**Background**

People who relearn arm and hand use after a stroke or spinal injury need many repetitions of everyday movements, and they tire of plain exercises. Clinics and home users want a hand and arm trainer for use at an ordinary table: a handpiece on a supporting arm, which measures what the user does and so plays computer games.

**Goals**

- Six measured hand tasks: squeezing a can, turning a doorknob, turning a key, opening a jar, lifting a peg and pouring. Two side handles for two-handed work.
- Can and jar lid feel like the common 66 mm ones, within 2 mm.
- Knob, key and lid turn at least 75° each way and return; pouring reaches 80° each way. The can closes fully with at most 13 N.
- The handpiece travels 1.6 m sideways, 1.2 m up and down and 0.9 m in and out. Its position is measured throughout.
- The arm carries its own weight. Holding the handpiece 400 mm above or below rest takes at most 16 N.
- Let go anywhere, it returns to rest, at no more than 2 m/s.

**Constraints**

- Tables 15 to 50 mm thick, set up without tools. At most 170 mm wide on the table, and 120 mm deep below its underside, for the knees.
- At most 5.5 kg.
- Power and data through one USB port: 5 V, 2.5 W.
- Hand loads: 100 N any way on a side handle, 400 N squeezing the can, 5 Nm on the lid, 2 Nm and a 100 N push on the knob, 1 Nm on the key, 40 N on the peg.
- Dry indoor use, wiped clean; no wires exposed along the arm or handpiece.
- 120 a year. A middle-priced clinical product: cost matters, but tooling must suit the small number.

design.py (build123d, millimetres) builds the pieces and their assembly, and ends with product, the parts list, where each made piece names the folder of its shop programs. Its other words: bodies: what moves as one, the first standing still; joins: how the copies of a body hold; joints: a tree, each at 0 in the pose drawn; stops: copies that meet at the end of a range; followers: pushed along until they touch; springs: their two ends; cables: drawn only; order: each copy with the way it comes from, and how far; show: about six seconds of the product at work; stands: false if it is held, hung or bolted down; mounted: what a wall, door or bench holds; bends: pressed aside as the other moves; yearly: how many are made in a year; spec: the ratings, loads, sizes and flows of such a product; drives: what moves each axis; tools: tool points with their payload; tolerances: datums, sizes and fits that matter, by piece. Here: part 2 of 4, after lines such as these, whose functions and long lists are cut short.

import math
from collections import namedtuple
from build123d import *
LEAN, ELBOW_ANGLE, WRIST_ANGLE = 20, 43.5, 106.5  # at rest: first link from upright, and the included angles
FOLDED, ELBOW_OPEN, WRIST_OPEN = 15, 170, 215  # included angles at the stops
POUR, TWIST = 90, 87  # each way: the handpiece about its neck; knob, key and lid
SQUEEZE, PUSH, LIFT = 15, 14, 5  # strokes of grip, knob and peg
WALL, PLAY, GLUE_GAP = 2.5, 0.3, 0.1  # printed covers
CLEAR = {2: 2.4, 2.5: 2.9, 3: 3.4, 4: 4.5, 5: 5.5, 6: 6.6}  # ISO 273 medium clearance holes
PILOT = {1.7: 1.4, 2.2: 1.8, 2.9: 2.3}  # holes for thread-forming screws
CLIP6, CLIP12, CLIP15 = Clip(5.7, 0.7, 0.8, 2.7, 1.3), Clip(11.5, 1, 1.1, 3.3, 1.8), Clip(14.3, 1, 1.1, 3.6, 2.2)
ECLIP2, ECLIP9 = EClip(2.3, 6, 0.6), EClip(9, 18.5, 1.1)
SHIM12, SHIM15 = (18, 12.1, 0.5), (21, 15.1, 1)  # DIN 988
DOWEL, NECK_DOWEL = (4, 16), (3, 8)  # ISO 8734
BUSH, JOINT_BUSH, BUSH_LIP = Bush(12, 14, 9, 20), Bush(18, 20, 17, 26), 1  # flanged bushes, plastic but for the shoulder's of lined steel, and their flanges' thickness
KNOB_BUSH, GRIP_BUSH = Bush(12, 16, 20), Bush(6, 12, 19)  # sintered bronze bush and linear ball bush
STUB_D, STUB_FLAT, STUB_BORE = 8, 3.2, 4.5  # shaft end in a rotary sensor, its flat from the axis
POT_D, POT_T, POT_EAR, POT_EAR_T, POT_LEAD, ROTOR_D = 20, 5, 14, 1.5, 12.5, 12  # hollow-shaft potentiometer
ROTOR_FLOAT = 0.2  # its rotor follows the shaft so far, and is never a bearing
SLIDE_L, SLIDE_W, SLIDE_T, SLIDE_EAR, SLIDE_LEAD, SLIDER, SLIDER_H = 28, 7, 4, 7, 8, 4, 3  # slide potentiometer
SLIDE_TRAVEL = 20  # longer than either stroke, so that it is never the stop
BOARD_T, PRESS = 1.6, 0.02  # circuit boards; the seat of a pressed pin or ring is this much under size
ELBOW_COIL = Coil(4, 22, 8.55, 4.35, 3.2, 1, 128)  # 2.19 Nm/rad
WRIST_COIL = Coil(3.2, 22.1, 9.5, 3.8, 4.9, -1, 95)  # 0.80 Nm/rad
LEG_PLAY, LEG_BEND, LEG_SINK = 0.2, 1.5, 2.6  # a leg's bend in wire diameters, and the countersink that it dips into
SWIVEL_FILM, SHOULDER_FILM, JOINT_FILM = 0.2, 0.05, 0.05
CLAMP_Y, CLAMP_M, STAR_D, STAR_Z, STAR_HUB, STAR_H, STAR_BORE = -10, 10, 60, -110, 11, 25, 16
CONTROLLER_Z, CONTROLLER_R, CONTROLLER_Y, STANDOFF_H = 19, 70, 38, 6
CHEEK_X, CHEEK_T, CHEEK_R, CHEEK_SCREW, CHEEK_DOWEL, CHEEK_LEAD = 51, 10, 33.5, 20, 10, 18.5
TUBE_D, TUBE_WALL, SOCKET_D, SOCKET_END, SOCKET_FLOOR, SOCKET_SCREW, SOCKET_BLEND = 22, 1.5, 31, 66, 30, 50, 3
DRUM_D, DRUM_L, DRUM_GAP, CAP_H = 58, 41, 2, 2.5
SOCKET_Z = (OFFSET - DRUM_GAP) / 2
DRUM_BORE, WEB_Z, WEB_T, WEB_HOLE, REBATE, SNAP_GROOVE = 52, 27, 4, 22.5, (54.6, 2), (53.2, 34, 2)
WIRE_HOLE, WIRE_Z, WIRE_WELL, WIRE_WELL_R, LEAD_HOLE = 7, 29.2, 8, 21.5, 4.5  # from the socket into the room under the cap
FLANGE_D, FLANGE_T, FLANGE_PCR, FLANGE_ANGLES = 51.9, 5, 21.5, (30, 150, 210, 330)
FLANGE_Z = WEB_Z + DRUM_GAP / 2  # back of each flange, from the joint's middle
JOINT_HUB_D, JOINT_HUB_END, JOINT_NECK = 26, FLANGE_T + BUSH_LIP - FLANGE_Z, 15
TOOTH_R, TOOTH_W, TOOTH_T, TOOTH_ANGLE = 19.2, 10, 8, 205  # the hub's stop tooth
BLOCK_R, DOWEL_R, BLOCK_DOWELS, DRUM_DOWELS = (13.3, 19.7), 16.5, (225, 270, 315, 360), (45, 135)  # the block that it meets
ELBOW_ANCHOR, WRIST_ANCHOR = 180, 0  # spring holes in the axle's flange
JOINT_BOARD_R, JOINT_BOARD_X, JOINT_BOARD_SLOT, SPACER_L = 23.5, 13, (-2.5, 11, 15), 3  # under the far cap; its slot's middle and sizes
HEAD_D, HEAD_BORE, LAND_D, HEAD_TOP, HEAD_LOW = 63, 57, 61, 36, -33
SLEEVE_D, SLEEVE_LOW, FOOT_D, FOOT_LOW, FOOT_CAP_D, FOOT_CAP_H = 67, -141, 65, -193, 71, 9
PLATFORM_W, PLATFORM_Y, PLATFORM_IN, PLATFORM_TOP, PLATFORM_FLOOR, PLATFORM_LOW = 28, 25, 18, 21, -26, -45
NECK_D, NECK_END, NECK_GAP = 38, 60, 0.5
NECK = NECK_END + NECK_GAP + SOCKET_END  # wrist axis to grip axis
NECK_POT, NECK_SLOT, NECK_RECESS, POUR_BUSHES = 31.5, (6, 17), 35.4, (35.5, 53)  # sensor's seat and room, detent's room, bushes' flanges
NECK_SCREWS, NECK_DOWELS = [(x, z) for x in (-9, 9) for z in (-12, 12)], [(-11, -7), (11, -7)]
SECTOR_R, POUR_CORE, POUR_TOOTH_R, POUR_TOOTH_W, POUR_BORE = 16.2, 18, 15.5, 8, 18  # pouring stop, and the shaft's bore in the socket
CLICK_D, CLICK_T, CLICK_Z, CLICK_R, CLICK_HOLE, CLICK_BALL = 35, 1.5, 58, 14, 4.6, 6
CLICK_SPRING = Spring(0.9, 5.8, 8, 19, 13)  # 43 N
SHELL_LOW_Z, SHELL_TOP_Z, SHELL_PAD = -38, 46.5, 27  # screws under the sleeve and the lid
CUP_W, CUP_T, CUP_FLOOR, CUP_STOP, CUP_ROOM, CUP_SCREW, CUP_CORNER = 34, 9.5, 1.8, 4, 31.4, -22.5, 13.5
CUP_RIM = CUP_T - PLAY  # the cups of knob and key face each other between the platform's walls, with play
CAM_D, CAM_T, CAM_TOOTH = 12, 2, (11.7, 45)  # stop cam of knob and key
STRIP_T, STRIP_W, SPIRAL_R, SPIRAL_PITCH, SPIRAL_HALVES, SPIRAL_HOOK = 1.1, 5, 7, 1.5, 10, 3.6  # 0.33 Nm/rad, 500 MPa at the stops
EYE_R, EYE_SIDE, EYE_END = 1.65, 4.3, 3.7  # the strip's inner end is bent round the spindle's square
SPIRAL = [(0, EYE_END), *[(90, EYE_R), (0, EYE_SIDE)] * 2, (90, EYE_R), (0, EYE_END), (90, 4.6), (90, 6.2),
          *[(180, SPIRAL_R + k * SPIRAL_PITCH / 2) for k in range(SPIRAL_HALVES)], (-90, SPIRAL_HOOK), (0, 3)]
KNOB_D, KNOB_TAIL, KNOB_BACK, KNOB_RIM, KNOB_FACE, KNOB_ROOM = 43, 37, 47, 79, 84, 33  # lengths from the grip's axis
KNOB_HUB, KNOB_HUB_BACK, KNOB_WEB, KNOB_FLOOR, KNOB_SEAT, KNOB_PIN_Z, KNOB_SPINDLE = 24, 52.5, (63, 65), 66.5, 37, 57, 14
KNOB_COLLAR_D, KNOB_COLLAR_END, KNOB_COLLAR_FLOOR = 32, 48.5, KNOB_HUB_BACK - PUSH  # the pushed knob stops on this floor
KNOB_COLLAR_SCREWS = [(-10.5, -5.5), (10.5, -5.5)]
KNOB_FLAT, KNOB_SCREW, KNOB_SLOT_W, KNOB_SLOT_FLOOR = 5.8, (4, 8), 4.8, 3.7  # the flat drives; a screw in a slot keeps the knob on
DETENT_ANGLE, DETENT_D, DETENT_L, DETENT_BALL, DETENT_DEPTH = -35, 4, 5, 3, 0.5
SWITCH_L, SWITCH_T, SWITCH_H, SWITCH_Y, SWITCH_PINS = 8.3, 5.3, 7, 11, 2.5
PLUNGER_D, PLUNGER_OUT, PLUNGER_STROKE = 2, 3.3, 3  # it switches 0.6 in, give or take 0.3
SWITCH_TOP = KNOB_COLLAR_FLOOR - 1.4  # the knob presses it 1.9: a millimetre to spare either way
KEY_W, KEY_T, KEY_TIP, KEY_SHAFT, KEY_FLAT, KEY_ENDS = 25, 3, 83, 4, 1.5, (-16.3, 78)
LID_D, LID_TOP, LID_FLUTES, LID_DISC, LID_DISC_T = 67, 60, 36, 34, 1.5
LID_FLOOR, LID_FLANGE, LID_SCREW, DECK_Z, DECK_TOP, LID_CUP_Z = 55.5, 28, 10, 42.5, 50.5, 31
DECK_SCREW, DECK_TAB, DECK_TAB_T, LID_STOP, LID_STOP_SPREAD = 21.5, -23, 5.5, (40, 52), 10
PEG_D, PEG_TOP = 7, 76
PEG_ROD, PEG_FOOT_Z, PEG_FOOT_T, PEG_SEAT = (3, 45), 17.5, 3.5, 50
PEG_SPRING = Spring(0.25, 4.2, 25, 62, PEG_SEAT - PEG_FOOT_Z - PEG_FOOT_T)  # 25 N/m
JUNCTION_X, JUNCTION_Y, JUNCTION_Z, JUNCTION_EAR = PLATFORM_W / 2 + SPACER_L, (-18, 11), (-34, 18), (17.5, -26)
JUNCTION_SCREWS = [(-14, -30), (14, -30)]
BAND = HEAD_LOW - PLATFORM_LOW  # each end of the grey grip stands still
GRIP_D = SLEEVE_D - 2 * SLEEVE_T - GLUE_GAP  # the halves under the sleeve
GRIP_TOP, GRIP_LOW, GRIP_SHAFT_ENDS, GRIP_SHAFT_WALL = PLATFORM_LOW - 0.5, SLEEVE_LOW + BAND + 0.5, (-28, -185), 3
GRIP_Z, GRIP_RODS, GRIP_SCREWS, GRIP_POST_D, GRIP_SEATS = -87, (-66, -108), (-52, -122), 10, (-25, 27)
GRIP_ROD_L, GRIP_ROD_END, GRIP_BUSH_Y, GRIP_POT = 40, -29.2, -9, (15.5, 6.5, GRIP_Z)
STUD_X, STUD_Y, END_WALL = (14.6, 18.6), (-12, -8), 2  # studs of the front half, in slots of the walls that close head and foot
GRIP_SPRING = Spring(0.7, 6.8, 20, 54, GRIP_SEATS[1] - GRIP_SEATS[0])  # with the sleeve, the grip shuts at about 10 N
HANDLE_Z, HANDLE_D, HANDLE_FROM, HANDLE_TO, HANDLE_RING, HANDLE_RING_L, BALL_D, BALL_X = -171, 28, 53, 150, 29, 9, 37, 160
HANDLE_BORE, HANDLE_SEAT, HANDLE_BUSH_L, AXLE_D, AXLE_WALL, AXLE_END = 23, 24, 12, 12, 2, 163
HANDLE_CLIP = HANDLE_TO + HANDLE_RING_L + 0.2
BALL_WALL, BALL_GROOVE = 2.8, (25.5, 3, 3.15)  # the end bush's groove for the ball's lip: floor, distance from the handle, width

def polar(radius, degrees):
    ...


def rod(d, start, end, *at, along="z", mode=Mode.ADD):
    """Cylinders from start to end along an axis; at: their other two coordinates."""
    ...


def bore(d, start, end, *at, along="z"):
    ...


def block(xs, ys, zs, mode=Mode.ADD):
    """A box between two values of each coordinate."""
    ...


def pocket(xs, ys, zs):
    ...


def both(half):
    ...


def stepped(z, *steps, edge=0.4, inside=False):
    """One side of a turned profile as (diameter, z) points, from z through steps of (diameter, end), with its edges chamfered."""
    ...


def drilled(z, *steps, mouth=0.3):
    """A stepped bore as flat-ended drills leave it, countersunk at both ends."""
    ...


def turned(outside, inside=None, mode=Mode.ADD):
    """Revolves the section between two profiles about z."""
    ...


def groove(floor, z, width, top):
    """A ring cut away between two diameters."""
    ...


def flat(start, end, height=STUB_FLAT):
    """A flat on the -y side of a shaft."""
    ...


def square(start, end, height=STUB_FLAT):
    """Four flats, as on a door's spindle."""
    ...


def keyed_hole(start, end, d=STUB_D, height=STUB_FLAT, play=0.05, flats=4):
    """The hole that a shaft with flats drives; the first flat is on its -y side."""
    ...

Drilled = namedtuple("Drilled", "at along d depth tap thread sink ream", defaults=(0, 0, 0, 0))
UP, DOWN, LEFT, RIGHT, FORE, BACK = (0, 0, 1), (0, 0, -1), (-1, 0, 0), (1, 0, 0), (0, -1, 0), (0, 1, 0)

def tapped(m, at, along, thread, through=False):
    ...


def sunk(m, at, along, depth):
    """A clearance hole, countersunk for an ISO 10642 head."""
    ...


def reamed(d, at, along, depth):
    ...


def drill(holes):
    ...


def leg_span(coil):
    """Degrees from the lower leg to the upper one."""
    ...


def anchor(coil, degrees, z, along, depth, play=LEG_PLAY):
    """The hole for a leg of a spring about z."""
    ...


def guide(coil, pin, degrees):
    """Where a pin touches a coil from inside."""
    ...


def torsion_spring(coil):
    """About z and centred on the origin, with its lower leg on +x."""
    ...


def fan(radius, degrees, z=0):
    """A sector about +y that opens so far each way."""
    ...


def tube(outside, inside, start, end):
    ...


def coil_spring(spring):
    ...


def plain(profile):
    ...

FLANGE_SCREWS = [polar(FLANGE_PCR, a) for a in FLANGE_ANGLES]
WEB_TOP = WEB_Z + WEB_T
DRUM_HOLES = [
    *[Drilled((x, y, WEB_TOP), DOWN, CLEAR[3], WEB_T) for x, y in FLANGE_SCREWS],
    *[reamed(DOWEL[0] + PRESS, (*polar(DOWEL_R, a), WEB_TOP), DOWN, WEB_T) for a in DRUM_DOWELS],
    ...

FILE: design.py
def make_drum():
    """Half of the elbow or wrist: a cup for the joint's cartridge, a pocket for its sensor or board, and a socket."""
    with BuildPart() as drum:
        rod(DRUM_D, 0, DRUM_L)
        rod(SOCKET_D, 0, SOCKET_END, (0, SOCKET_Z), along="x")
        fillet(drum.edges(Select.NEW), SOCKET_BLEND)
        bore(TUBE_D + GLUE_GAP, SOCKET_FLOOR, SOCKET_END, (0, SOCKET_Z), along="x")
        chamfer(drum.edges().group_by(Axis.X)[-1], 0.5)
        bore(DRUM_BORE, 0, WEB_Z)
        bore(REBATE[0], 0, REBATE[1])
        bore(DRUM_BORE, WEB_TOP, DRUM_L)
        bore(SNAP_GROOVE[0], SNAP_GROOVE[1], sum(SNAP_GROOVE[1:]))
        bore(WEB_HOLE, WEB_Z, WEB_TOP)
        drill(DRUM_HOLES)
    return drum.part


def make_drum_cap():
    """A shallow dome with four fingers that snap into the drum's groove; a blade in its notch lifts them over their back ramps."""
    catch, spigot = sum(SNAP_GROOVE[1:]) - DRUM_L - 0.1, DRUM_BORE - PLAY
    with BuildPart() as cap:
        with BuildSketch(Plane.XZ):
            with BuildLine():
                rim = Polyline((0, CAP_H + 1), (0, 0), (DRUM_D / 2, 0))
                edge = RadiusArc(rim @ 1, (DRUM_D / 2 - CAP_H, CAP_H), -CAP_H)
                TangentArc(rim @ 0, edge @ 1, tangent=(1, 0))
            make_face()
        revolve(axis=Axis.Z)
        turned([(spigot - 0.6, catch - 1.6), (spigot + 1.1, catch - 0.6), (spigot + 1.1, catch - 0.3), (spigot, catch + 0.1), (spigot, 0)],
               [(spigot - 2.4, catch - 1.6), (spigot - 2.4, 0)])
        for degrees in (0, 90, 180, 270):
            with Locations(Rot(0, 0, degrees)):
                pocket((4, DRUM_D), (4, DRUM_D), (catch - 2, 0))
        bore(spigot - 2.4, 0, 1)
        pocket((DRUM_BORE / 2 + 0.5, DRUM_D), both(2.5), (0, 0.6))
    return cap.part


def make_drum_ring():
    with BuildPart() as ring:
        rod(DRUM_D, -DRUM_GAP + 0.4, 0)
        rod(REBATE[0] - 0.2, 0, REBATE[1] - 0.2)
        bore(DRUM_BORE + 0.4, -DRUM_GAP, REBATE[1])
    return ring.part


Tooth = namedtuple("Tooth", "core reach width degrees root")
JOINT_BUSHES = JOINT_HUB_END, FLANGE_Z - BUSH_LIP  # the faces that their flanges lie on
JOINT_HUB = (stepped(JOINT_HUB_END, (2 * TOOTH_R, JOINT_HUB_END + TOOTH_T), (JOINT_HUB_D, FLANGE_Z - FLANGE_T), (FLANGE_D, FLANGE_Z), edge=0.3),
             stepped(JOINT_HUB_END, (JOINT_BUSH.outside, JOINT_BUSHES[1]), (JOINT_BUSH.flange + 0.4, FLANGE_Z), edge=0.3, inside=True))  # bush seats, H7
JOINT_TOOTH = Tooth(JOINT_HUB_D + 0.2, TOOTH_R, TOOTH_W, TOOTH_ANGLE, 2.6)
HUB_ANCHORS = {coil: lower + angle + leg_span(coil) for coil, lower, angle in ((ELBOW_COIL, ELBOW_ANCHOR, ELBOW_ANGLE), (WRIST_COIL, WRIST_ANCHOR, WRIST_ANGLE))}
JOINT_GUIDE_AT = guide(ELBOW_COIL, DOWEL, 0)  # it serves both springs; at the other end the stop block guides them
HUB_DOWELS = [polar(DOWEL_R, a) for a in DRUM_DOWELS]
JOINT_HUB_HOLES = [
    *[tapped(3, (x, y, FLANGE_Z), DOWN, FLANGE_T, True) for x, y in FLANGE_SCREWS],
    *[anchor(coil, degrees, FLANGE_Z, DOWN, FLANGE_T, 2 * LEG_PLAY) for coil, degrees in HUB_ANCHORS.items()],
    *[reamed(DOWEL[0] - PRESS, (x, y, FLANGE_Z), DOWN, FLANGE_T) for x, y in (JOINT_GUIDE_AT, *HUB_DOWELS)],
]


def tooth_outline(core, reach, width, degrees, root):
    """What stays of a turned collar: a round core with one stop tooth."""
    with BuildSketch(mode=Mode.PRIVATE) as outline:
        Rectangle(reach + 1, width, rotation=degrees, align=(Align.MIN, Align.CENTER))
        Circle(core / 2)
        fillet([v for v in outline.vertices() if abs(math.hypot(v.X, v.Y) - core / 2) < 0.01 and abs(v.Y) > 0.01], root)
    return outline.sketch


def cut_to_tooth(tooth, start, end):
    with BuildSketch(Plane.XY.offset(start), mode=Mode.PRIVATE) as waste:
        Circle(DRUM_D / 2)
        add(tooth_outline(*tooth), mode=Mode.SUBTRACT)
    extrude(waste.sketch, end - start, mode=Mode.SUBTRACT)


def make_joint_hub():
    with BuildPart() as hub:
        turned(*JOINT_HUB)
        cut_to_tooth(JOINT_TOOTH, JOINT_HUB_END, JOINT_HUB_END + TOOTH_T)
        drill(JOINT_HUB_HOLES)
    return hub.part


BLOCK_T = TOOTH_T + BUSH_LIP


def block_dowels(widest):
    return [a for a in BLOCK_DOWELS if a < 360 + TOOTH_ANGLE - widest]


def block_holes(widest):
    """Drilled and reamed through the axle's flange and the block in one pass, so that every pin presses in and shares the load."""
    return [reamed(DOWEL[0] - PRESS, (*polar(DOWEL_R, a), 0), UP, BLOCK_T) for a in block_dowels(widest)]


def block_outline(widest):
    """An arc whose flat ends meet the flanks of the hub's tooth, folded and open."""
    with BuildSketch(mode=Mode.PRIVATE) as outline:
        Circle(BLOCK_R[1])
        Circle(BLOCK_R[0], mode=Mode.SUBTRACT)
        add(Rot(0, 0, TOOTH_ANGLE - (FOLDED + widest) / 2 - 90) * fan(DRUM_D, (widest - FOLDED) / 2), mode=Mode.SUBTRACT)
        for limit in (FOLDED, widest):
            Rectangle(DRUM_D, TOOTH_W, rotation=TOOTH_ANGLE - limit, align=(Align.MIN, Align.CENTER), mode=Mode.SUBTRACT)
        fillet([v for v in outline.vertices() if math.hypot(v.X, v.Y) < DOWEL_R and abs(v.Y) > 0.01], 2.8)
    return outline.sketch


def stop_block(widest):
    with BuildPart() as stop:
        extrude(block_outline(widest), BLOCK_T)
        drill(block_holes(widest))
    return stop.part


def make_elbow_stop():
    return stop_block(ELBOW_OPEN)


def make_wrist_stop():
    return stop_block(WRIST_OPEN)


JOINT_SHIM, JOINT_POT = FLANGE_Z + 0.1, FLANGE_Z + WEB_T
JOINT_CLIP, JOINT_STUB = JOINT_SHIM + SHIM15[2], JOINT_POT - 0.4
JOINT_AXLE = (stepped(-FLANGE_Z, (FLANGE_D, -FLANGE_Z + FLANGE_T), (JOINT_BUSH.bore - 2 * JOINT_FILM, JOINT_SHIM), (JOINT_NECK, JOINT_STUB), (STUB_D, JOINT_POT + POT_T), edge=0.3),
              drilled(-FLANGE_Z, (WIRE_HOLE, FLANGE_Z - 4), (STUB_BORE, JOINT_POT + POT_T)))  # the harness runs through it, and only twists
JOINT_AXLE_HOLES = [
    *[tapped(3, (x, y, -FLANGE_Z), UP, FLANGE_T, True) for x, y in FLANGE_SCREWS],
    *[reamed(DOWEL[0] - PRESS, (*polar(DOWEL_R, a), -FLANGE_Z), UP, FLANGE_T) for a in BLOCK_DOWELS],
    *[anchor(coil, degrees, -FLANGE_Z, UP, FLANGE_T, 2 * LEG_PLAY) for coil, degrees in ((ELBOW_COIL, ELBOW_ANCHOR), (WRIST_COIL, WRIST_ANCHOR))],
]


def make_joint_axle():
    with BuildPart() as axle:
        turned(*JOINT_AXLE)
        groove(CLIP15.groove, JOINT_CLIP, CLIP15.slot, DRUM_D)
        flat(JOINT_STUB + 0.2, JOINT_POT + POT_T)
        drill(JOINT_AXLE_HOLES)
    return axle.part


# Sleeves in the holes that cables pass, squeezed a little: diameters and ends. A drop of silicone fixes the threaded cables in them
HARNESS_GROMMET = WIRE_HOLE + 0.2, 4, 0, SOCKET_FLOOR - DRUM_BORE / 2 - 0.2
LEAD_GROMMET = LEAD_HOLE + 0.2, 2.5, -1, CHEEK_T


def make_harness_grommet():
    return tube(*HARNESS_GROMMET)


def make_lead_grommet():
    return tube(*LEAD_GROMMET)


JOINT_BOARD_SCREWS = [(0, y) for y in both(POT_EAR)]


def joint_board_outline():
    middle, width, length = JOINT_BOARD_SLOT
    with BuildSketch(mode=Mode.PRIVATE) as outline:
        Circle(JOINT_BOARD_R)
        with Locations((JOINT_BOARD_X, 0)):
            Rectangle(DRUM_D, DRUM_D, align=(Align.MIN, Align.CENTER), mode=Mode.SUBTRACT)
        with Locations((middle, 0)):
            RectangleRounded(width, length, 3, mode=Mode.SUBTRACT)  # a plug passes it
    return outline.sketch


def make_joint_board():
    with BuildPart() as board:
        extrude(joint_board_outline(), BOARD_T)
        bore(2.2, 0, BOARD_T, *JOINT_BOARD_SCREWS)
    return board.part


def make_elbow_spring():
    return torsion_spring(ELBOW_COIL)


def make_wrist_spring():
    return torsion_spring(WRIST_COIL)


# ================================================================ neck; z runs back from the grip's axis, y is up
POUR_SHOULDER, POUR_SHIM = POUR_BUSHES[1] + BUSH_LIP, POUR_BUSHES[0] - BUSH_LIP - SHIM12[2]
POUR_CLIP, POUR_TOOTH_Z, RECESS_Z = POUR_SHIM - CLIP12.slot, (POUR_SHOULDER + 0.6, CLICK_Z + CLICK_T), CLICK_Z - PLAY
POUR_SHAFT = (stepped(NECK_POT - POT_T, (STUB_D, NECK_POT + 0.2), (BUSH.bore - 0.06, POUR_SHOULDER), (POUR_CORE - 0.5, POUR_TOOTH_Z[0]),
                      (2 * POUR_TOOTH_R, NECK_END + NECK_GAP), (TUBE_D, NECK - SOCKET_FLOOR), edge=0.3),
              drilled(NECK_POT - POT_T, (STUB_BORE, NECK_END + 2), (POUR_BORE, NECK - SOCKET_FLOOR)))
POUR_TOOTH = Tooth(POUR_CORE, POUR_TOOTH_R, POUR_TOOTH_W, 180, 3.1)  # the shaft is fitted with its tooth up, and its flat toward the sensor's lead
POUR_SHAFT_HOLES = [Drilled((0, TUBE_D / 2, NECK - SOCKET_SCREW), FORE, CLEAR[5], 2.5)]


def make_pour_shaft():
    with BuildPart() as shaft:
        turned(*POUR_SHAFT)
        groove(CLIP12.groove, POUR_CLIP, CLIP12.slot, NECK_D)
        cut_to_tooth(POUR_TOOTH, *POUR_TOOTH_Z)
        flat(NECK_POT - POT_T, NECK_POT)
        drill(POUR_SHAFT_HOLES)
    return shaft.part


def detent_outline():
    """Keyed on the pouring shaft's tooth, with the ball's hole opposite."""
    with BuildSketch(mode=Mode.PRIVATE) as outline:
        Circle(CLICK_D / 2)
        add(tooth_outline(POUR_CORE + 0.2, POUR_TOOTH_R - 0.9, POUR_TOOTH_W + 0.1, POUR_TOOTH.degrees, POUR_TOOTH.root), mode=Mode.SUBTRACT)
        with Locations((CLICK_R, 0)):
            Circle(CLICK_HOLE / 2, mode=Mode.SUBTRACT)
    return outline.sketch


def make_detent_plate():
    with BuildPart() as plate:
        extrude(detent_outline(), CLICK_T)
    return plate.part


def ball_depth(hole):
    """From the rim of a hole to the centre of the detent's ball that sits in it."""
    return math.sqrt(CLICK_BALL**2 - hole**2) / 2


def make_detent_spring():
    return coil_spring(CLICK_SPRING)


CLICK_BALL_Z = CLICK_Z - ball_depth(CLICK_HOLE)
CLICK_FLOOR = CLICK_BALL_Z - ball_depth(CLICK_SPRING.outside - 2 * CLICK_SPRING.wire) - CLICK_SPRING.fitted
NECK_ROOM = BUSH.flange + 0.6
NECK_BODY = (stepped(PLATFORM_Y, (NECK_D, NECK_END), edge=0.4),
             stepped(PLATFORM_Y, (NECK_ROOM, POUR_BUSHES[0]), (BUSH.outside, POUR_BUSHES[1]), (NECK_ROOM, RECESS_Z), (NECK_RECESS, NECK_END), edge=0.3, inside=True))  # bush seats, H7
NECK_HOLES = [
    *[tapped(3, (x, y, PLATFORM_Y), UP, 10) for x, y in NECK_SCREWS],
    *[reamed(NECK_DOWEL[0] - PRESS, (x, y, PLATFORM_Y), UP, NECK_DOWEL[1] / 2 + 0.5) for x, y in NECK_DOWELS],
    *[tapped(2, (0, y, NECK_POT), UP, 4.5) for y in both(POT_EAR)],
    Drilled((0, -CLICK_R, RECESS_Z), DOWN, CLICK_BALL + 0.1, round(RECESS_Z - CLICK_FLOOR, 2)),
]


def sector_outline():
    """The room in which the pouring shaft's tooth swings, a quarter turn each way."""
    with BuildSketch(mode=Mode.PRIVATE) as outline:
        Circle(SECTOR_R)
        with Locations((0, -POUR_TOOTH_W / 2)):
            Rectangle(NECK_D, NECK_D, align=(Align.CENTER, Align.MAX), mode=Mode.SUBTRACT)
        fillet(outline.vertices().group_by(Axis.Y)[0], 1.3)
        Circle(NECK_ROOM / 2)
    return outline.sketch


def sensor_room():
    """Slots in the neck for the sensor's ears and its lead."""
    width, reach = NECK_SLOT
    with BuildSketch(mode=Mode.PRIVATE) as outline:
        SlotOverall(2 * reach, width, rotation=90)
        RectangleRounded(reach, width + 2, width / 2, align=(Align.MAX, Align.CENTER))
    return outline.sketch


def make_neck():
    with BuildPart() as neck:
        turned(*NECK_BODY)
        extrude(sector_outline().moved(Pos(0, 0, POUR_SHOULDER)), NECK_END - POUR_SHOULDER, mode=Mode.SUBTRACT)
        extrude(sensor_room().moved(Pos(0, 0, PLATFORM_Y)), NECK_POT - PLATFORM_Y, mode=Mode.SUBTRACT)
        drill(NECK_HOLES)
    return neck.part


# ================================================================ head
PLATFORM_WALL = PLATFORM_Y - PLATFORM_IN
PLATFORM_HOLES = [
    Drilled((PLATFORM_W / 2, PLATFORM_IN - 0.5, 0), LEFT, WIRE_HOLE, PLATFORM_W),  # the harness turns aside here
    reamed(KNOB_BUSH.outside, (0, -PLATFORM_Y, 0), BACK, PLATFORM_WALL),
    Drilled((0, PLATFORM_Y, 0), FORE, 14, PLATFORM_WALL),
    *[reamed(NECK_DOWEL[0] + PRESS, (x, PLATFORM_Y, z), FORE, PLATFORM_WALL) for x, z in NECK_DOWELS],
    *[Drilled((x, PLATFORM_Y, z), FORE, CLEAR[3], PLATFORM_WALL) for x, z in NECK_SCREWS],
    *[Drilled((x, -PLATFORM_Y, z), BACK, 6.2, PLATFORM_WALL) for x, z in NECK_SCREWS],  # the neck's screws and their key pass here
    *[Drilled((0, side * PLATFORM_Y, CUP_SCREW), (0, -side, 0), 3.2, PLATFORM_WALL) for side in (1, -1)],
    *[tapped(2.5, (x, -PLATFORM_Y, z), BACK, PLATFORM_WALL, True) for x, z in KNOB_COLLAR_SCREWS],
    *[tapped(3, (0, y, PLATFORM_TOP), DOWN, 7) for y in both(DECK_SCREW)],
    *[tapped(3, (side * PLATFORM_W / 2, 0, SHELL_LOW_Z), (-side, 0, 0), 3.5, True) for side in (1, -1)],
    *[tapped(2.5, (PLATFORM_W / 2, y, z), LEFT, 6.5) for y, z in JUNCTION_SCREWS],
]


def platform_outline():
    with BuildSketch(mode=Mode.PRIVATE) as outline:
        RectangleRounded(PLATFORM_W, 2 * PLATFORM_Y, 2)
    return outline.sketch


def make_platform():
    """The head's frame: neck behind, knob in front, lid on top, grip shaft below."""
    with BuildPart() as platform:
        extrude(platform_outline().moved(Pos(0, 0, PLATFORM_LOW)), PLATFORM_TOP - PLATFORM_LOW)
        pocket(both(PLATFORM_W), both(PLATFORM_IN), (PLATFORM_FLOOR, PLATFORM_TOP))
        bore(TUBE_D + GLUE_GAP, PLATFORM_LOW, GRIP_SHAFT_ENDS[0])
        drill(PLATFORM_HOLES)
    return platform.part


def spiral_band(width):
    """The flat spiral spring seen along its axis, from the eye on the square to the hook in the cup."""
    place, edges = Rot(0, 0, -90) * Pos(EYE_SIDE / 2 - EYE_END, -EYE_SIDE / 2 - EYE_R), []
    for degrees, size in SPIRAL:
        r = math.copysign(size, degrees)
        step = lambda f: place * Pos(0, r) * Rot(0, 0, degrees * f) * Pos(0, -r) if degrees else place * Pos(size * f, 0)
        edges.append([[(step(f) * Pos(0, side)).position for f in (0, 0.5, 1)] for side in both(width / 2)] + [degrees])
        place = step(1)
    with BuildSketch(mode=Mode.PRIVATE) as band:
        with BuildLine():
            for *sides, degrees in edges:
                for points in sides:
                    ThreePointArc(*points) if degrees else Line(points[0], points[2])
            Line(edges[0][0][0], edges[0][1][0])
            Line(edges[-1][0][2], edges[-1][1][2])
        make_face()
    return band.sketch, edges[0][0][0].add(edges[0][1][0]) / 2, place.position


SPIRAL_Z = CUP_STOP + 0.2


def make_spiral_spring():
    with BuildPart() as spring:
        extrude(spiral_band(STRIP_T)[0].moved(Pos(0, 0, SPIRAL_Z)), STRIP_W)
    return spring.part


def make_spring_cup():
    """Holds a spiral spring and its two stops; the sensor sits under its floor. Knob, key and lid have one each."""
    half, reach, spread = CUP_W / 2, *CAM_TOOTH
    with BuildPart() as cup:
        with BuildSketch() as outline:
            Polygon((-9, PLATFORM_FLOOR), (9, PLATFORM_FLOOR), (half, -12), (half, half), (-half, half), (-half, -12), align=None)
            fillet(outline.vertices().group_by(Axis.Y)[-1], 3)
        extrude(amount=CUP_RIM)
        block(both(4), (PLATFORM_FLOOR, CUP_SCREW + 3.5), (CUP_T - PLATFORM_IN, 0))  # reaches the platform's wall
        bore(CUP_ROOM, CUP_STOP, CUP_T)
        extrude(fan(reach + PLAY, TWIST + spread, CUP_FLOOR), CUP_T, dir=UP, mode=Mode.SUBTRACT)
        bore(CAM_D + 2 * PLAY, CUP_FLOOR, CUP_T)
        extrude(spiral_band(STRIP_T + 0.2)[0].moved(Pos(0, 0, SPIRAL_Z)), CUP_T - SPIRAL_Z, mode=Mode.SUBTRACT)  # for the hook
        bore(STUB_D + 2 * PLAY, 0, CUP_FLOOR)
        bore(PILOT[1.7], 0, CUP_STOP, *[(x, 0) for x in both(POT_EAR)])
        bore(PILOT[2.9], -CUP_T, CUP_T, (0, CUP_SCREW), *[(x, CUP_CORNER) for x in both(CUP_CORNER)])
    return cup.part


def cam_outline():
    """A tooth that meets the cup's stops, on the square of the knob's spindle or the key's hub."""
    with BuildSketch(mode=Mode.PRIVATE) as outline:
        add(fan(*CAM_TOOTH))
        Circle(CAM_D / 2)
        RectangleRounded(*[2 * STUB_FLAT + 0.1] * 2, 0.5, mode=Mode.SUBTRACT)
    return outline.sketch


def make_stop_cam():
    with BuildPart() as cam:
        extrude(cam_outline(), CAM_T)
    return cam.part


KEY_HUB, KEY_SQUARE = stepped(-POT_T, (STUB_D, SPIRAL_Z + STRIP_W), edge=0.3), 2 * KEY_FLAT + 0.05


def make_key_hub():
    """Steps the key shaft's square up to that of spring, cam and sensor."""
    with BuildPart() as hub:
        turned(KEY_HUB)
        square(-POT_T, CUP_T)
        pocket(both(KEY_SQUARE / 2), both(KEY_SQUARE / 2), (-POT_T, CUP_T))
    return hub.part


# ---------------------------------------------------------------- knob and key; z runs forward from the grip's axis, y is up
def make_knob_collar():
    """The neck that the knob slides over; it carries the key switch."""
    with BuildPart() as collar:
        turned(stepped(PLATFORM_Y, (KNOB_COLLAR_D, KNOB_COLLAR_END), edge=0.6))
        bore(KNOB_HUB + 1, KNOB_COLLAR_FLOOR, KNOB_COLLAR_END)
        bore(KNOB_BUSH.outside + PLAY, PLATFORM_Y, KNOB_COLLAR_FLOOR)
        pocket(both(SWITCH_L / 2 + 0.15), (0, SWITCH_Y + SWITCH_T / 2 + 0.15), (SWITCH_TOP - SWITCH_H, KNOB_COLLAR_END))
        pocket(both(SWITCH_L / 2 - 0.6), (SWITCH_Y - 1.5, SWITCH_Y + 1.5), (PLATFORM_Y, KNOB_COLLAR_FLOOR))  # terminals
        pocket((-2, SWITCH_L / 2), (SWITCH_Y, KNOB_COLLAR_D), (PLATFORM_Y, PLATFORM_Y + 3.5))  # leads
        bore(CLEAR[2.5], PLATFORM_Y, KNOB_COLLAR_FLOOR, *KNOB_COLLAR_SCREWS)
        bore(4.9, PLATFORM_Y + 6, KNOB_COLLAR_END, *KNOB_COLLAR_SCREWS)
    return collar.part


KNOB_STUB, KNOB_CLIP = CUP_T + POT_T + 0.2, PLATFORM_IN - 0.1 - ECLIP9.thick
KNOB_JOURNAL = PLATFORM_IN + KNOB_BUSH.length  # where the spindle's shoulder meets its bush
KNOB_FLAT_Z = KNOB_JOURNAL - 0.5
KNOB_SPINDLE_BODY = (stepped(0.3, (STUB_D, KNOB_STUB), (KNOB_BUSH.bore - 0.03, KNOB_JOURNAL), (KNOB_SPINDLE, KNOB_FLOOR), edge=0.3),
                     drilled(0.3, (KEY_SHAFT + 0.1, KNOB_FLOOR - 2), (STUB_BORE, KNOB_FLOOR)))  # it carries the key shaft up to the key's hub
DETENTS = KNOB_PIN_Z - PUSH - PLAY, KNOB_PIN_Z  # the rear one draws the knob on to the collar's floor
KNOB_SLOT = KNOB_PIN_Z - PUSH - PLAY, KNOB_PIN_Z - (KNOB_SLOT_W - KNOB_SCREW[0]) / 2  # centres of its ends
DETENT_R = KNOB_SPINDLE / 2 - DETENT_DEPTH + DETENT_BALL / 2  # the ball's centre when it has dropped in


def make_knob_spindle():
    with BuildPart() as spindle:
        turned(*KNOB_SPINDLE_BODY)
        groove(ECLIP9.groove, KNOB_CLIP, ECLIP9.thick + 0.05, KNOB_D)
        square(0, KNOB_STUB - 0.2)
        flat(KNOB_FLAT_Z, KNOB_FLOOR, KNOB_FLAT)
        with Locations(*[(0, 0, z) for z in DETENTS]):
            Torus(DETENT_R, DETENT_BALL / 2, mode=Mode.SUBTRACT)
        with BuildSketch(Plane.XZ.offset(KNOB_SLOT_FLOOR)):
            with Locations((0, sum(KNOB_SLOT) / 2)):
                SlotCenterToCenter(KNOB_SLOT[1] - KNOB_SLOT[0], KNOB_SLOT_W, rotation=90)
        extrude(amount=KNOB_SPINDLE, mode=Mode.SUBTRACT)
    return spindle.part


def make_knob():
    with BuildPart() as knob:
        with BuildSketch(Plane.XZ):
            with BuildLine():
                Polyline((KNOB_D / 2, KNOB_RIM), (0, KNOB_RIM), (0, KNOB_BACK), (KNOB_TAIL / 2, KNOB_BACK))
                TangentArc((KNOB_D / 2, KNOB_RIM), (KNOB_TAIL / 2, KNOB_BACK), tangent=(0, -1))
            make_face()
        revolve(axis=Axis.Z)
        fillet(knob.edges().filter_by(GeomType.CIRCLE).group_by(Axis.Z)[0], 1)
        bore(KNOB_ROOM, KNOB_BACK, KNOB_WEB[0])
        rod(KNOB_HUB, KNOB_HUB_BACK, KNOB_WEB[0])
        bore(KNOB_SEAT, KNOB_WEB[1], KNOB_RIM)
        keyed_hole(KNOB_BACK, KNOB_RIM, KNOB_SPINDLE, KNOB_FLAT, PLAY / 2, 1)
        for degrees, d in ((-90, KNOB_SCREW[0] + 1), (DETENT_ANGLE, DETENT_D + GLUE_GAP)):  # insert and detent, put in through the skirt
            with Locations(Rot(0, 0, degrees)):
                bore(d, 0, KNOB_D, (0, KNOB_PIN_Z), along="x")
                bore(d + PLAY, KNOB_HUB / 2 + 1, KNOB_D, (0, KNOB_PIN_Z), along="x")
    return knob.part


def make_knob_face():
    """The yellow rim and hollow of the knob."""
    with BuildPart() as face:
        rod(KNOB_D, KNOB_RIM, KNOB_FACE)
        rod(KNOB_SEAT - 0.2, KNOB_WEB[1], KNOB_RIM)
        bore(KNOB_ROOM, KNOB_FLOOR, KNOB_FACE)
        fillet(face.edges().group_by(Axis.Z)[-1], 2.2)
        fillet([e for e in face.edges().filter_by(GeomType.CIRCLE) if abs(e.center().Z - KNOB_FLOOR) < 0.01], 3)
        bore(KNOB_SPINDLE + 2 * PLAY, KNOB_WEB[1], KNOB_FLOOR)
    return face.part


KEY_CLIP = -CUP_T - POT_T - 0.1 - ECLIP2.thick
KEY_SHAFT_BODY = stepped(KEY_ENDS[0], (KEY_SHAFT, KEY_ENDS[1]), edge=0.3)
KEY_FLATS = (KEY_ENDS[0], 0), (KNOB_FLOOR, KEY_ENDS[1])


def make_key_shaft():
    with BuildPart() as shaft:
        turned(KEY_SHAFT_BODY)
        groove(ECLIP2.groove, KEY_CLIP, ECLIP2.thick + 0.05, STUB_D)
        for start, end in KEY_FLATS:
            square(start, end, KEY_FLAT)
    return shaft.part


def make_key_bow():
    root = KNOB_FLOOR + PLAY
    with BuildPart() as bow:
        with BuildSketch(Plane.YZ):
            with Locations((0, (root + KEY_TIP) / 2)):
                RectangleRounded(KEY_W, KEY_TIP - root, 5)
        extrude(amount=KEY_T / 2, both=True)
        fillet(bow.faces().filter_by(Axis.X).edges(), 1)
        turned([(STUB_D, root), (STUB_D, KEY_ENDS[1]), (KEY_T - 1, KEY_ENDS[1] + 3.5)])
        keyed_hole(root, KEY_ENDS[1], KEY_SHAFT, KEY_FLAT, PLAY / 2)
    return bow.part

# ---------------------------------------------------------------- jar lid and peg
DECK_FLOOR = DECK_Z + WALL
LID_CUP_SCREWS = [(-CUP_CORNER, y) for y in both(CUP_CORNER)]
PEG_POT_Z = PEG_FOOT_Z + PEG_FOOT_T / 2 + LIFT / 2
DECK_HOLES = [reamed(BUSH.outside, (0, 0, DECK_TOP), DOWN, DECK_TOP - DECK_Z)]  # bush seat, H7


def lid_swing(degrees):
    """The room of the lid's stop post, turned so far each way."""
    return extrude(fan(LID_D / 2, LID_STOP_SPREAD + degrees, DECK_TOP), LID_TOP - DECK_TOP, dir=UP, mode=Mode.PRIVATE)


def make_lid_deck():
    """Bridges the platform's walls, and carries the lid's bush and spring cup and the peg's sensor."""
    d, tab = HEAD_BORE - 2 * PLAY, (DECK_TAB, DECK_TAB + DECK_TAB_T)
    with BuildPart() as deck:
        rod(d, DECK_Z, DECK_TOP)
        bore(d - 4, DECK_FLOOR, DECK_TOP)
        rod(BUSH.flange + 1, DECK_Z, DECK_TOP)
        for side in (1, -1):
            block(both(7), (side * PLATFORM_IN, side * PLATFORM_Y), (PLATFORM_TOP, DECK_Z))  # leg
            block((side * (SHELL_PAD - 8), side * SHELL_PAD), both(4), (DECK_Z, DECK_TOP))  # boss for a shell
            pocket((side * SHELL_PAD, side * HEAD_D), both(5), (DECK_Z, DECK_TOP))
            bore(4, side * (SHELL_PAD - 4), side * SHELL_PAD, (0, SHELL_TOP_Z), along="x")
            bore(3.2, side * (SHELL_PAD - 7), side * SHELL_PAD, (0, SHELL_TOP_Z), along="x")
        block(tab, both(SLIDE_EAR + 3), (PEG_FOOT_Z, DECK_Z))  # for the peg's sensor
        pocket(tab, both(SLIDER / 2 + 0.6), (PEG_FOOT_Z, LID_CUP_Z))
        bore(PILOT[2.2], *tab, *[(y, PEG_POT_Z) for y in both(SLIDE_EAR)], along="x")
        add(Rot(0, 0, 90) * (tube(*LID_STOP[::-1], DECK_TOP, LID_TOP - WALL - 1) & lid_swing(0)))  # stop post
        rod(6, LID_CUP_Z + CUP_RIM, DECK_Z, *LID_CUP_SCREWS, (-CUP_SCREW, 0))
        rod(PILOT[2.9] - 0.2, LID_CUP_Z + CUP_RIM - 3, DECK_Z, (-CUP_SCREW, 0))  # locates the cup
        bore(3.2, LID_CUP_Z, DECK_TOP, *LID_CUP_SCREWS)
        bore(CLEAR[3], PLATFORM_TOP, DECK_TOP, *[(0, y) for y in both(DECK_SCREW)])
        drill(DECK_HOLES)
    return deck.part


LID_STUB, LID_CLIP = LID_CUP_Z + CUP_T, DECK_Z - 0.1 - CLIP12.thick
LID_SPINDLE = (stepped(LID_CUP_Z - POT_T, (STUB_D, LID_STUB), (BUSH.bore - 0.03, DECK_TOP + BUSH_LIP), (LID_FLANGE, LID_FLOOR), edge=0.3),
               drilled(LID_CUP_Z - POT_T, (STUB_BORE, PEG_SEAT), (PEG_ROD[0] + 0.1, LID_FLOOR)))
LID_SPINDLE_HOLES = [tapped(3, (x, 0, LID_FLOOR), DOWN, LID_FLOOR - DECK_TOP - 1, True) for x in both(LID_SCREW)]


def make_lid_spindle():
    with BuildPart() as spindle:
        turned(*LID_SPINDLE)
        groove(CLIP12.groove, LID_CLIP, CLIP12.slot, LID_FLANGE)
        square(LID_CUP_Z - POT_T, LID_STUB - 0.2)
        drill(LID_SPINDLE_HOLES)
    return spindle.part


def make_lid():
    rim, seat = HEAD_TOP + 0.5, LID_TOP - LID_DISC_T
    with BuildPart() as lid:
        rod(LID_D, rim, LID_TOP)
        fillet(lid.edges().sort_by(Axis.Z)[-1], 2.5)
        with Locations((0, 0, (rim + LID_TOP) / 2 + 2)), PolarLocations(LID_D / 2 + 0.9, LID_FLUTES):
            Cylinder(1.5, LID_TOP - rim, mode=Mode.SUBTRACT)
        bore(LAND_D + 1, rim, LID_TOP - WALL)
        rod(LID_DISC + 4, LID_FLOOR, seat)
        add(tube(*LID_STOP[::-1], DECK_TOP + 0.5, LID_TOP - WALL) - lid_swing(TWIST))  # meets the stop post at both ends
        bore(LID_DISC, seat, LID_TOP)
        bore(PEG_D + 1, LID_FLOOR, LID_TOP)
        drill([sunk(3, (x, 0, seat), DOWN, 4) for x in both(LID_SCREW)])
    return lid.part


def disc_outline():
    with BuildSketch(mode=Mode.PRIVATE) as outline:
        Circle(LID_DISC / 2 - 0.2)
        Circle(PEG_D / 2 + 0.5, mode=Mode.SUBTRACT)
    return outline.sketch


def make_lid_disc():
    with BuildPart() as disc:
        extrude(disc_outline(), LID_DISC_T)
    return disc.part


PEG_BODY = stepped(LID_FLOOR, (PEG_D, PEG_TOP), edge=0.8)
PEG_SOCKET = PEG_ROD[0] + 0.03, PEG_FOOT_Z + PEG_ROD[1] + 1  # bonded on the rod: diameter, floor


def make_peg():
    with BuildPart() as peg:
        turned(PEG_BODY)
        bore(PEG_SOCKET[0], LID_FLOOR, PEG_SOCKET[1])
    return peg.part


def make_peg_foot():
    """Seats the peg's spring, and drives its sensor by a pin."""
    tip, top = DECK_TAB + SLIDER_H + 0.1, PEG_FOOT_Z + PEG_FOOT_T
    with BuildPart() as foot:
        rod(STUB_D, PEG_FOOT_Z, top)
        block((tip, 0), both(SLIDER / 2), (PEG_FOOT_Z, top))
        rod(PILOT[2.2] - 0.1, tip - 3, tip, (0, PEG_FOOT_Z + PEG_FOOT_T / 2), along="x")
        bore(PEG_ROD[0] + PLAY, PEG_FOOT_Z, top)
    return foot.part


def make_peg_spring():
    return coil_spring(PEG_SPRING)


def junction_outline():
    (front, rear), (low, top), (ear, ear_top) = JUNCTION_Y, JUNCTION_Z, JUNCTION_EAR
    with BuildSketch(mode=Mode.PRIVATE) as outline:
        Polygon((front, low), (ear, low), (ear, ear_top), (rear, ear_top), (rear, top), (front, top), align=None)
        fillet(outline.vertices(), 1)
    return outline.sketch


def make_junction_board():
    with BuildPart() as board:
        extrude(junction_outline(), BOARD_T)
        bore(2.7, 0, BOARD_T, *JUNCTION_SCREWS)
    return board.part


def make_right_head_shell():
    """Its lands lie under the grip's band and the lid, which hide its screws; its floor shuts the head when the grip is squeezed."""
    with BuildPart() as shell:
        rod(HEAD_D, HEAD_LOW, HEAD_TOP)
        rod(LAND_D, PLATFORM_LOW, DECK_TOP)
        bore(HEAD_BORE, PLATFORM_LOW + END_WALL, DECK_TOP)
        pocket(both(PLATFORM_W / 2 + PLAY), both(PLATFORM_Y + PLAY), (PLATFORM_LOW, HEAD_LOW))
        pocket((0, STUD_X[1] + PLAY), (STUD_Y[0], PLATFORM_IN), (PLATFORM_LOW, HEAD_LOW))  # for a stud and the grip's lead
        pocket((-HEAD_D, 0), both(HEAD_D), (PLATFORM_LOW, DECK_TOP))
        bore(NECK_D + 2 * PLAY, 0, HEAD_D, along="y")
        bore(KNOB_COLLAR_D + 2 * PLAY, -HEAD_D, 0, along="y")
        rod(7, PLATFORM_W / 2, HEAD_BORE / 2 + 0.5, (0, SHELL_LOW_Z), along="x")
        rod(7.6, SHELL_PAD, HEAD_BORE / 2 + 0.5, (0, SHELL_TOP_Z), along="x")
        for z in (SHELL_LOW_Z, SHELL_TOP_Z):
            bore(2.24 * 3, LAND_D / 2 - 0.3, HEAD_D, (0, z), along="x")
            drill([sunk(3, (LAND_D / 2 - 0.3, 0, z), LEFT, LAND_D / 2)])
    return shell.part


def make_left_head_shell():
    with BuildPart() as shell:
        add(mirror(make_right_head_shell(), Plane.YZ, mode=Mode.PRIVATE))
    return shell.part


# ================================================================ grip and handles
GRIP_SCREW_SEAT = 30 - TUBE_D / 2  # an M3 x 30 reaches through both walls of the shaft
GRIP_SHAFT_HOLES = [
    *[Drilled((side * TUBE_D / 2, 0, SHELL_LOW_Z), (-side, 0, 0), CLEAR[3], GRIP_SHAFT_WALL + 1) for side in (1, -1)],
    *[reamed(GRIP_BUSH.outside + 0.03, (0, -TUBE_D / 2, z), BACK, TUBE_D) for z in GRIP_RODS],
    Drilled((0, -TUBE_D / 2, GRIP_Z), BACK, GRIP_POST_D + 1, TUBE_D),
    *[tapped(3, (0, TUBE_D / 2, z), FORE, TUBE_D, True) for z in GRIP_SCREWS],
    Drilled((TUBE_D / 2, 0, HANDLE_Z), LEFT, AXLE_D + 0.1, TUBE_D),
]


def make_grip_shaft():
    with BuildPart() as shaft:
        add(tube(TUBE_D, TUBE_D - 2 * GRIP_SHAFT_WALL, *GRIP_SHAFT_ENDS[::-1]))
        drill(GRIP_SHAFT_HOLES)
    return shaft.part


def grip_half(side):
    rod(GRIP_D, GRIP_LOW, GRIP_TOP)
    bore(LAND_D - 2 * WALL, GRIP_LOW, GRIP_TOP)
    pocket(both(LAND_D), (side * SQUEEZE / 2, -side * LAND_D), (GRIP_LOW, GRIP_TOP))


def make_rear_grip():
    """Saddled on the shaft; it seats the spring and carries the grip's sensor."""
    x, y, z = GRIP_POT
    wall, aside = LAND_D / 2 - WALL + 0.2, GRIP_POST_D / 2 + 1
    with BuildPart() as grip:
        grip_half(1)
        for level in GRIP_SCREWS:
            block(both(6), (6, wall), (level - 5, level + 5))
        for level in (z - SLIDE_EAR, z + SLIDE_EAR):
            block((aside, x - 1), (y - 3, y + 5), (level - 2.5, level + 2.5))
            block((aside, aside + 4), (y, wall - 1), (level - 2.5, level + 2.5))
            bore(PILOT[2.2], 0, x, (y, level), along="x")
            bore(6, x, LAND_D, (y, level), along="x")  # for the screwdriver
        bore(TUBE_D, GRIP_LOW, GRIP_TOP)
        rod(GRIP_POST_D - 1, GRIP_SEATS[1], wall + 0.5, (0, z), along="y")
        rod(5, GRIP_SEATS[1] - 4, GRIP_SEATS[1], (0, z), along="y")
        bore(CLEAR[3], 0, LAND_D, *[(0, level) for level in GRIP_SCREWS], along="y")
        bore(6.2, GRIP_SCREW_SEAT, LAND_D, *[(0, level) for level in GRIP_SCREWS], along="y")
    return grip.part


def make_front_grip():
    """Rolls on two rods in the shaft's ball bushes, so that it doesn't cock; a hollow post holds its spring, and four studs keep it in."""
    x, y, z = GRIP_POT
    rods, root = [(0, level) for level in GRIP_RODS], 1 - LAND_D / 2
    with BuildPart() as grip:
        grip_half(-1)
        for end, way in ((GRIP_TOP, 1), (GRIP_LOW, -1)):
            for side in (1, -1):
                across = [side * edge for edge in STUD_X]
                block(across, (-24, STUD_Y[1]), (end - 4 * way, end))
                block(across, STUD_Y, (end, end + way * (END_WALL + 0.5)))
        rod(GRIP_BUSH.outside - 1, root, GRIP_BUSH_Y - SQUEEZE - PLAY, *rods, along="y")
        bore(GRIP_BUSH.bore + PLAY, GRIP_ROD_END, 0, *rods, along="y")  # the rods are bonded in while they stand in their bushes
        rod(GRIP_POST_D, root, TUBE_D / 2, (0, z), along="y")
        bore(GRIP_SPRING.outside + 2 * PLAY, GRIP_SEATS[0], TUBE_D, (0, z), along="y")
        block((x + SLIDER_H, x + SLIDER_H + 1.5), (-22, y - SQUEEZE / 2 + 3), (z - 3.5, z + 3.5))  # arm to the sensor
        bore(CLEAR[2], x, x + SLIDER_H + 2, (y - SQUEEZE / 2, z), along="x")
    return grip.part


def make_grip_spring():
    return coil_spring(GRIP_SPRING)


# Diameters and ends. The sleeve is bonded to the rear half and lies slack on the front one; squeezed, it bulges at its sides, but it is drawn round
SLEEVE = SLEEVE_D, GRIP_D + GLUE_GAP, GRIP_LOW - PLAY, GRIP_TOP + PLAY
GRIP_BAND = SLEEVE_D, LAND_D - 1, 0, BAND  # stretched on
HANDLE = (stepped(HANDLE_FROM, (HANDLE_D, HANDLE_TO), edge=0.3),
          stepped(HANDLE_FROM, (HANDLE_SEAT, HANDLE_FROM + HANDLE_BUSH_L + 1), (HANDLE_BORE, HANDLE_TO - HANDLE_BUSH_L - 1), (HANDLE_SEAT, HANDLE_TO), edge=0.3, inside=True))


def make_grip_sleeve():
    return tube(*SLEEVE)


def make_grip_band():
    return tube(*GRIP_BAND)


def make_foot_housing():
    stub, top = HANDLE_FROM - HANDLE_RING_L - 0.3, GRIP_LOW - 0.5
    with BuildPart() as housing:
        rod(FOOT_D, FOOT_LOW, SLEEVE_LOW)
        rod(HANDLE_RING, -stub, stub, (0, HANDLE_Z), along="x")
        fillet(housing.edges(Select.NEW), SOCKET_BLEND)
        rod(LAND_D, SLEEVE_LOW, top)
        bore(HEAD_BORE, SLEEVE_LOW - 3, top - END_WALL)  # its roof shuts the foot when the grip is squeezed
        for side in (1, -1):
            pocket((side * (STUD_X[0] - PLAY), side * (STUD_X[1] + PLAY)), (STUD_Y[0], STUD_Y[1] + SQUEEZE + 1), (SLEEVE_LOW, top))
        bore(FOOT_D - 2 * WALL, FOOT_LOW, SLEEVE_LOW - 3)
        rod(TUBE_D + 2 * WALL, GRIP_SHAFT_ENDS[1], HANDLE_Z + 20)
        rod(AXLE_D + 2 * WALL, -stub, stub, (0, HANDLE_Z), along="x")
        bore(TUBE_D + PLAY, FOOT_LOW, top)
        bore(AXLE_D + PLAY, -stub, stub, (0, HANDLE_Z), along="x")
    return housing.part


FOOT_SCREW_Z = HANDLE_Z - 13


def make_foot_cap():
    low = FOOT_LOW - FOOT_CAP_H
    with BuildPart() as cap:
        rod(FOOT_CAP_D, low, FOOT_LOW)
        fillet(cap.edges().sort_by(Axis.Z)[0], 6)
        fillet(cap.edges().sort_by(Axis.Z)[-1], 2)
        rod(FOOT_D - 2 * WALL - PLAY, FOOT_LOW, FOOT_LOW + 3)
        bore(FOOT_D - 4 * WALL, low + WALL, FOOT_LOW + 3)
        rod(12, low, HANDLE_Z - AXLE_D / 2 - 0.2)
        bore(7.6, low, FOOT_SCREW_Z)
        bore(CLEAR[4], low, HANDLE_Z)
    return cap.part


HANDLE_AXLE_HOLES = [tapped(4, (0, -AXLE_D / 2, 0), BACK, AXLE_D, True)]
HANDLE_AXLE = stepped(-AXLE_END, (AXLE_D, AXLE_END)), [(AXLE_D - 2 * AXLE_WALL, z) for z in both(AXLE_END)]
HANDLE_CLIPS = HANDLE_CLIP, -HANDLE_CLIP - CLIP12.slot


def make_handle_axle():
    with BuildPart() as axle:
        turned(*HANDLE_AXLE)
        for z in HANDLE_CLIPS:
            groove(CLIP12.groove, z, CLIP12.slot, HANDLE_D)
        drill(HANDLE_AXLE_HOLES)
    return axle.part


def make_handle():
    return plain(HANDLE)


HANDLE_BUSH = (stepped(-HANDLE_RING_L, (HANDLE_RING, 0), (HANDLE_SEAT + 0.1, HANDLE_BUSH_L), edge=0.6),
               stepped(-HANDLE_RING_L, (AXLE_D + 0.2, HANDLE_BUSH_L), inside=True))


def make_handle_bush():
    return plain(HANDLE_BUSH)


def make_handle_end_bush():
    floor, start, width = BALL_GROOVE
    with BuildPart() as bush:
        turned(*HANDLE_BUSH)
        groove(floor, -start - width, width, BALL_D)
    return bush.part


def ball_room():
    mouth, (floor, start, width) = HANDLE_TO - BALL_X, BALL_GROOVE
    with BuildPart(mode=Mode.PRIVATE) as room:
        Sphere(BALL_D / 2 - BALL_WALL)
        pocket(both(BALL_D), both(BALL_D), (-BALL_D, mouth + HANDLE_RING_L))
        rod(HANDLE_RING - 0.4, mouth, mouth + HANDLE_RING_L)  # stretched over the end bush
        rod(BALL_D, -BALL_D / 2 - 1, mouth)
        groove(floor + 0.2, mouth + start + 0.1, width - 0.2, BALL_D)  # the lip that keeps it on
    return room.part


def make_handle_ball():
    with BuildPart() as ball:
        Sphere(BALL_D / 2)
        add(ball_room(), mode=Mode.SUBTRACT)
    return ball.part


# ================================================================ bought parts
def make_screw(name):
    """ISO4762 cap, ISO7380 button, ISO10642 countersunk, ISO4026 set, ISO7045 or TAPPING pan head, with its size."""
    kind, size = name.split()
    d, length = (float(v) for v in size.lstrip("M").split("x"))
    head = {"ISO4762": [({2.5: 4.5, 3: 5.5, 4: 7, 6: 10}.get(d), z) for z in (0, d)], "ISO7380": [(1.9 * d, 0), (1.7 * d, 0.22 * d), (0.9 * d, 0.55 * d)],
            "ISO7045": [(2 * d, 0), (2 * d, 0.36 * d), (1.2 * d, 0.8 * d)], "TAPPING": [(1.9 * d, 0), (1.9 * d, 0.48 * d), (1.25 * d, 0.83 * d)]}
    rest = [(d, -0.62 * d), (2.24 * d, 0)] if kind == "ISO10642" else [(d, 0), *head.get(kind, [])]
    tip = [(0.2 * d, -length), (d, 0.8 * d - length)] if kind == "TAPPING" else [(0.76 * d, -length), (d, 0.12 * d - length)]
    with BuildPart() as screw:
        turned(tip + rest)
        with BuildSketch(Plane.XY.offset(rest[-1][1])):
            if kind in ("ISO7045", "TAPPING"):
                Rectangle(d, 0.25 * d)
                Rectangle(0.25 * d, d)
            else:
                RegularPolygon({"ISO4762": 0.4, "ISO4026": 0.25}.get(kind, 0.32) * d, 6, major_radius=False)
        extrude(amount=-0.4 * d, mode=Mode.SUBTRACT)
    return screw.part


def make_dowel(d, length):
    return plain([stepped(0, (d, length), edge=d / 10)])


def make_washer(outside, hole, thick):
    return tube(outside, hole, 0, thick)


def make_insert(m, length):
    return tube(m + 1, m, -length, 0)


def race(bearing):
    return round(bearing.bore + 0.32 * (bearing.outside - bearing.bore), 1)


def make_inner_ring(bearing):
    return plain([[(race(bearing), z) for z in (0, bearing.width)], stepped(0, (bearing.bore, bearing.width), edge=0.3, inside=True)])


def make_outer_ring(bearing):
    return plain([stepped(0, (bearing.outside, bearing.width), edge=0.3), [(race(bearing) + 0.2, z) for z in (0, bearing.width)]])


def make_circlip(clip, way=1):
    """way: 1 on a shaft, -1 in a bore."""
    seat, lug = (clip.groove - 1.5 * PRESS * (way > 0)) / 2, 0.9 * clip.lug  # a shaft's ring grips the floor of its groove
    with BuildPart() as ring:
        with BuildSketch():
            with Locations((0, 0.2 * clip.back * (way > 0))):
                Circle(seat + 0.8 * clip.back * (way > 0))
            with Locations((0, -0.2 * clip.back * (way < 0))):
                Circle(seat - 0.8 * clip.back * (way < 0), mode=Mode.SUBTRACT)
            eyes = [polar(seat + way * (lug / 2 + 0.05), a - 90) for a in both(math.degrees(lug / (seat + way * lug / 2)))]
            with Locations(*eyes):
                Circle(lug / 2)
                Circle(lug / 5, mode=Mode.SUBTRACT)  # for the pliers
            Rectangle(0.7 * lug, 2 * seat, align=(Align.CENTER, Align.MAX), mode=Mode.SUBTRACT)
        extrude(amount=clip.thick)
    return ring.part


def make_e_clip(clip):
    with BuildPart() as ring:
        add(tube(clip.outside, clip.groove, 0, clip.thick))
        pocket(both(0.42 * clip.groove), (-clip.outside, 0), (0, clip.thick))
    return ring.part


def make_flanged_bush(bush):
    """Its flange lies on z = 0."""
    end = BUSH_LIP - bush.length
    return plain([[(bush.outside - 0.9, end), (bush.outside, end + 0.8), (bush.outside, 0), (bush.flange, 0), (bush.flange, BUSH_LIP)],
                  [(bush.bore, end), (bush.bore, BUSH_LIP - 0.3), (bush.bore + 0.6, BUSH_LIP)]])


def make_bronze_bush():
    return plain([stepped(0, (KNOB_BUSH.outside, KNOB_BUSH.length)), stepped(0, (KNOB_BUSH.bore, KNOB_BUSH.length), inside=True)])


def make_ball_bush():
    with BuildPart() as bush:
        turned(stepped(0, (GRIP_BUSH.outside, GRIP_BUSH.length), edge=0.25), [(GRIP_BUSH.bore + 0.04, z) for z in (0, GRIP_BUSH.length)])
        for z in (2.75, 15.15):
            groove(11.5, z, 1.1, GRIP_BUSH.outside + 1)
    return bush.part


def make_standoff():
    with BuildPart() as standoff:
        with BuildSketch():
            RegularPolygon(2.75, 6, major_radius=False)
        extrude(amount=STANDOFF_H)
        rod(3, -6, 0)
        bore(3, 1, STANDOFF_H)
    return standoff.part


def make_board_spacer():
    return tube(5, 2.7, 0, SPACER_L)


def make_star_knob():
    with BuildPart() as knob:
        with BuildSketch(Plane.XY.offset(STAR_HUB)) as star:
            Circle(STAR_D / 2)
            with PolarLocations(0.58 * STAR_D, 7):
                Circle(0.15 * STAR_D, mode=Mode.SUBTRACT)
            fillet(star.vertices(), 4)
        extrude(amount=STAR_H - STAR_HUB)
        fillet(knob.faces().filter_by(Axis.Z).edges(), 3)
        rod(22, 0, STAR_HUB)
        bore(CLAMP_M, 0, STAR_BORE)
    return knob.part


def make_sensor_body():
    """Mounting face on z = 0, ears along x, lead toward +y. It reads 160 degrees each way from where the shaft's flat looks toward the lead."""
    with BuildPart() as body:
        rod(POT_D, 0, POT_T)
        with BuildSketch():
            SlotCenterToCenter(2 * POT_EAR, 5)
        extrude(amount=POT_EAR_T)
        block(both(3.5), (0, POT_LEAD), (1, POT_T - 1))
        bore(ROTOR_D + 2 * ROTOR_FLOAT, 0.6, POT_T - 0.6)
        bore(ROTOR_D - 2, 0, POT_T)
        bore(CLEAR[2], 0, POT_EAR_T, *[(x, 0) for x in both(POT_EAR)])
    return body.part


def make_sensor_rotor():
    with BuildPart() as rotor:
        rod(ROTOR_D, 0.65, POT_T - 0.65)
        keyed_hole(0, POT_T, play=0.02, flats=1)
    return rotor.part


def make_slide_body():
    """Face on z = 0, travel along x, lead toward +y."""
    with BuildPart() as body:
        block(both(SLIDE_L / 2), both(SLIDE_W / 2), (-SLIDE_T, 0))
        with BuildSketch():
            SlotCenterToCenter(2 * SLIDE_EAR, 5, rotation=90)
        extrude(amount=-1)
        bore(CLEAR[2], -1, 0, *[(0, y) for y in both(SLIDE_EAR)])
        pocket(both((SLIDE_TRAVEL + SLIDER) / 2), both(SLIDER / 2 + 0.05), (1 - SLIDE_T, 0))
    return body.part


def make_slider():
    with BuildPart() as slider:
        block(both(SLIDER / 2), both(SLIDER / 2), (1.05 - SLIDE_T, SLIDER_H))
        bore(PILOT[2.2], SLIDER_H - 5, SLIDER_H)
    return slider.part


def make_switch_case():
    """Its top on z = 0, the terminals below."""
    with BuildPart() as case:
        block(both(SWITCH_L / 2), both(SWITCH_T / 2), (-SWITCH_H, 0))
        for x in (-SWITCH_PINS, 0, SWITCH_PINS):
            block((x - 0.25, x + 0.25), both(0.6), (-SWITCH_H - 3, -SWITCH_H))
        bore(PLUNGER_D + 0.1, -PLUNGER_STROKE - 3, 0)
    return case.part


def make_switch_plunger():
    return plain([stepped(-3, (PLUNGER_D, PLUNGER_OUT), edge=0.3)])


def make_detent_body():
    """About the ball's centre; the ball gives way toward +z."""
    nose = DETENT_DEPTH + 0.1 - DETENT_BALL / 2
    with BuildPart() as body:
        rod(DETENT_D, nose, nose + DETENT_L - 0.2)
        bore(DETENT_BALL + 0.1, nose, DETENT_BALL / 2 + 0.8)
    return body.part
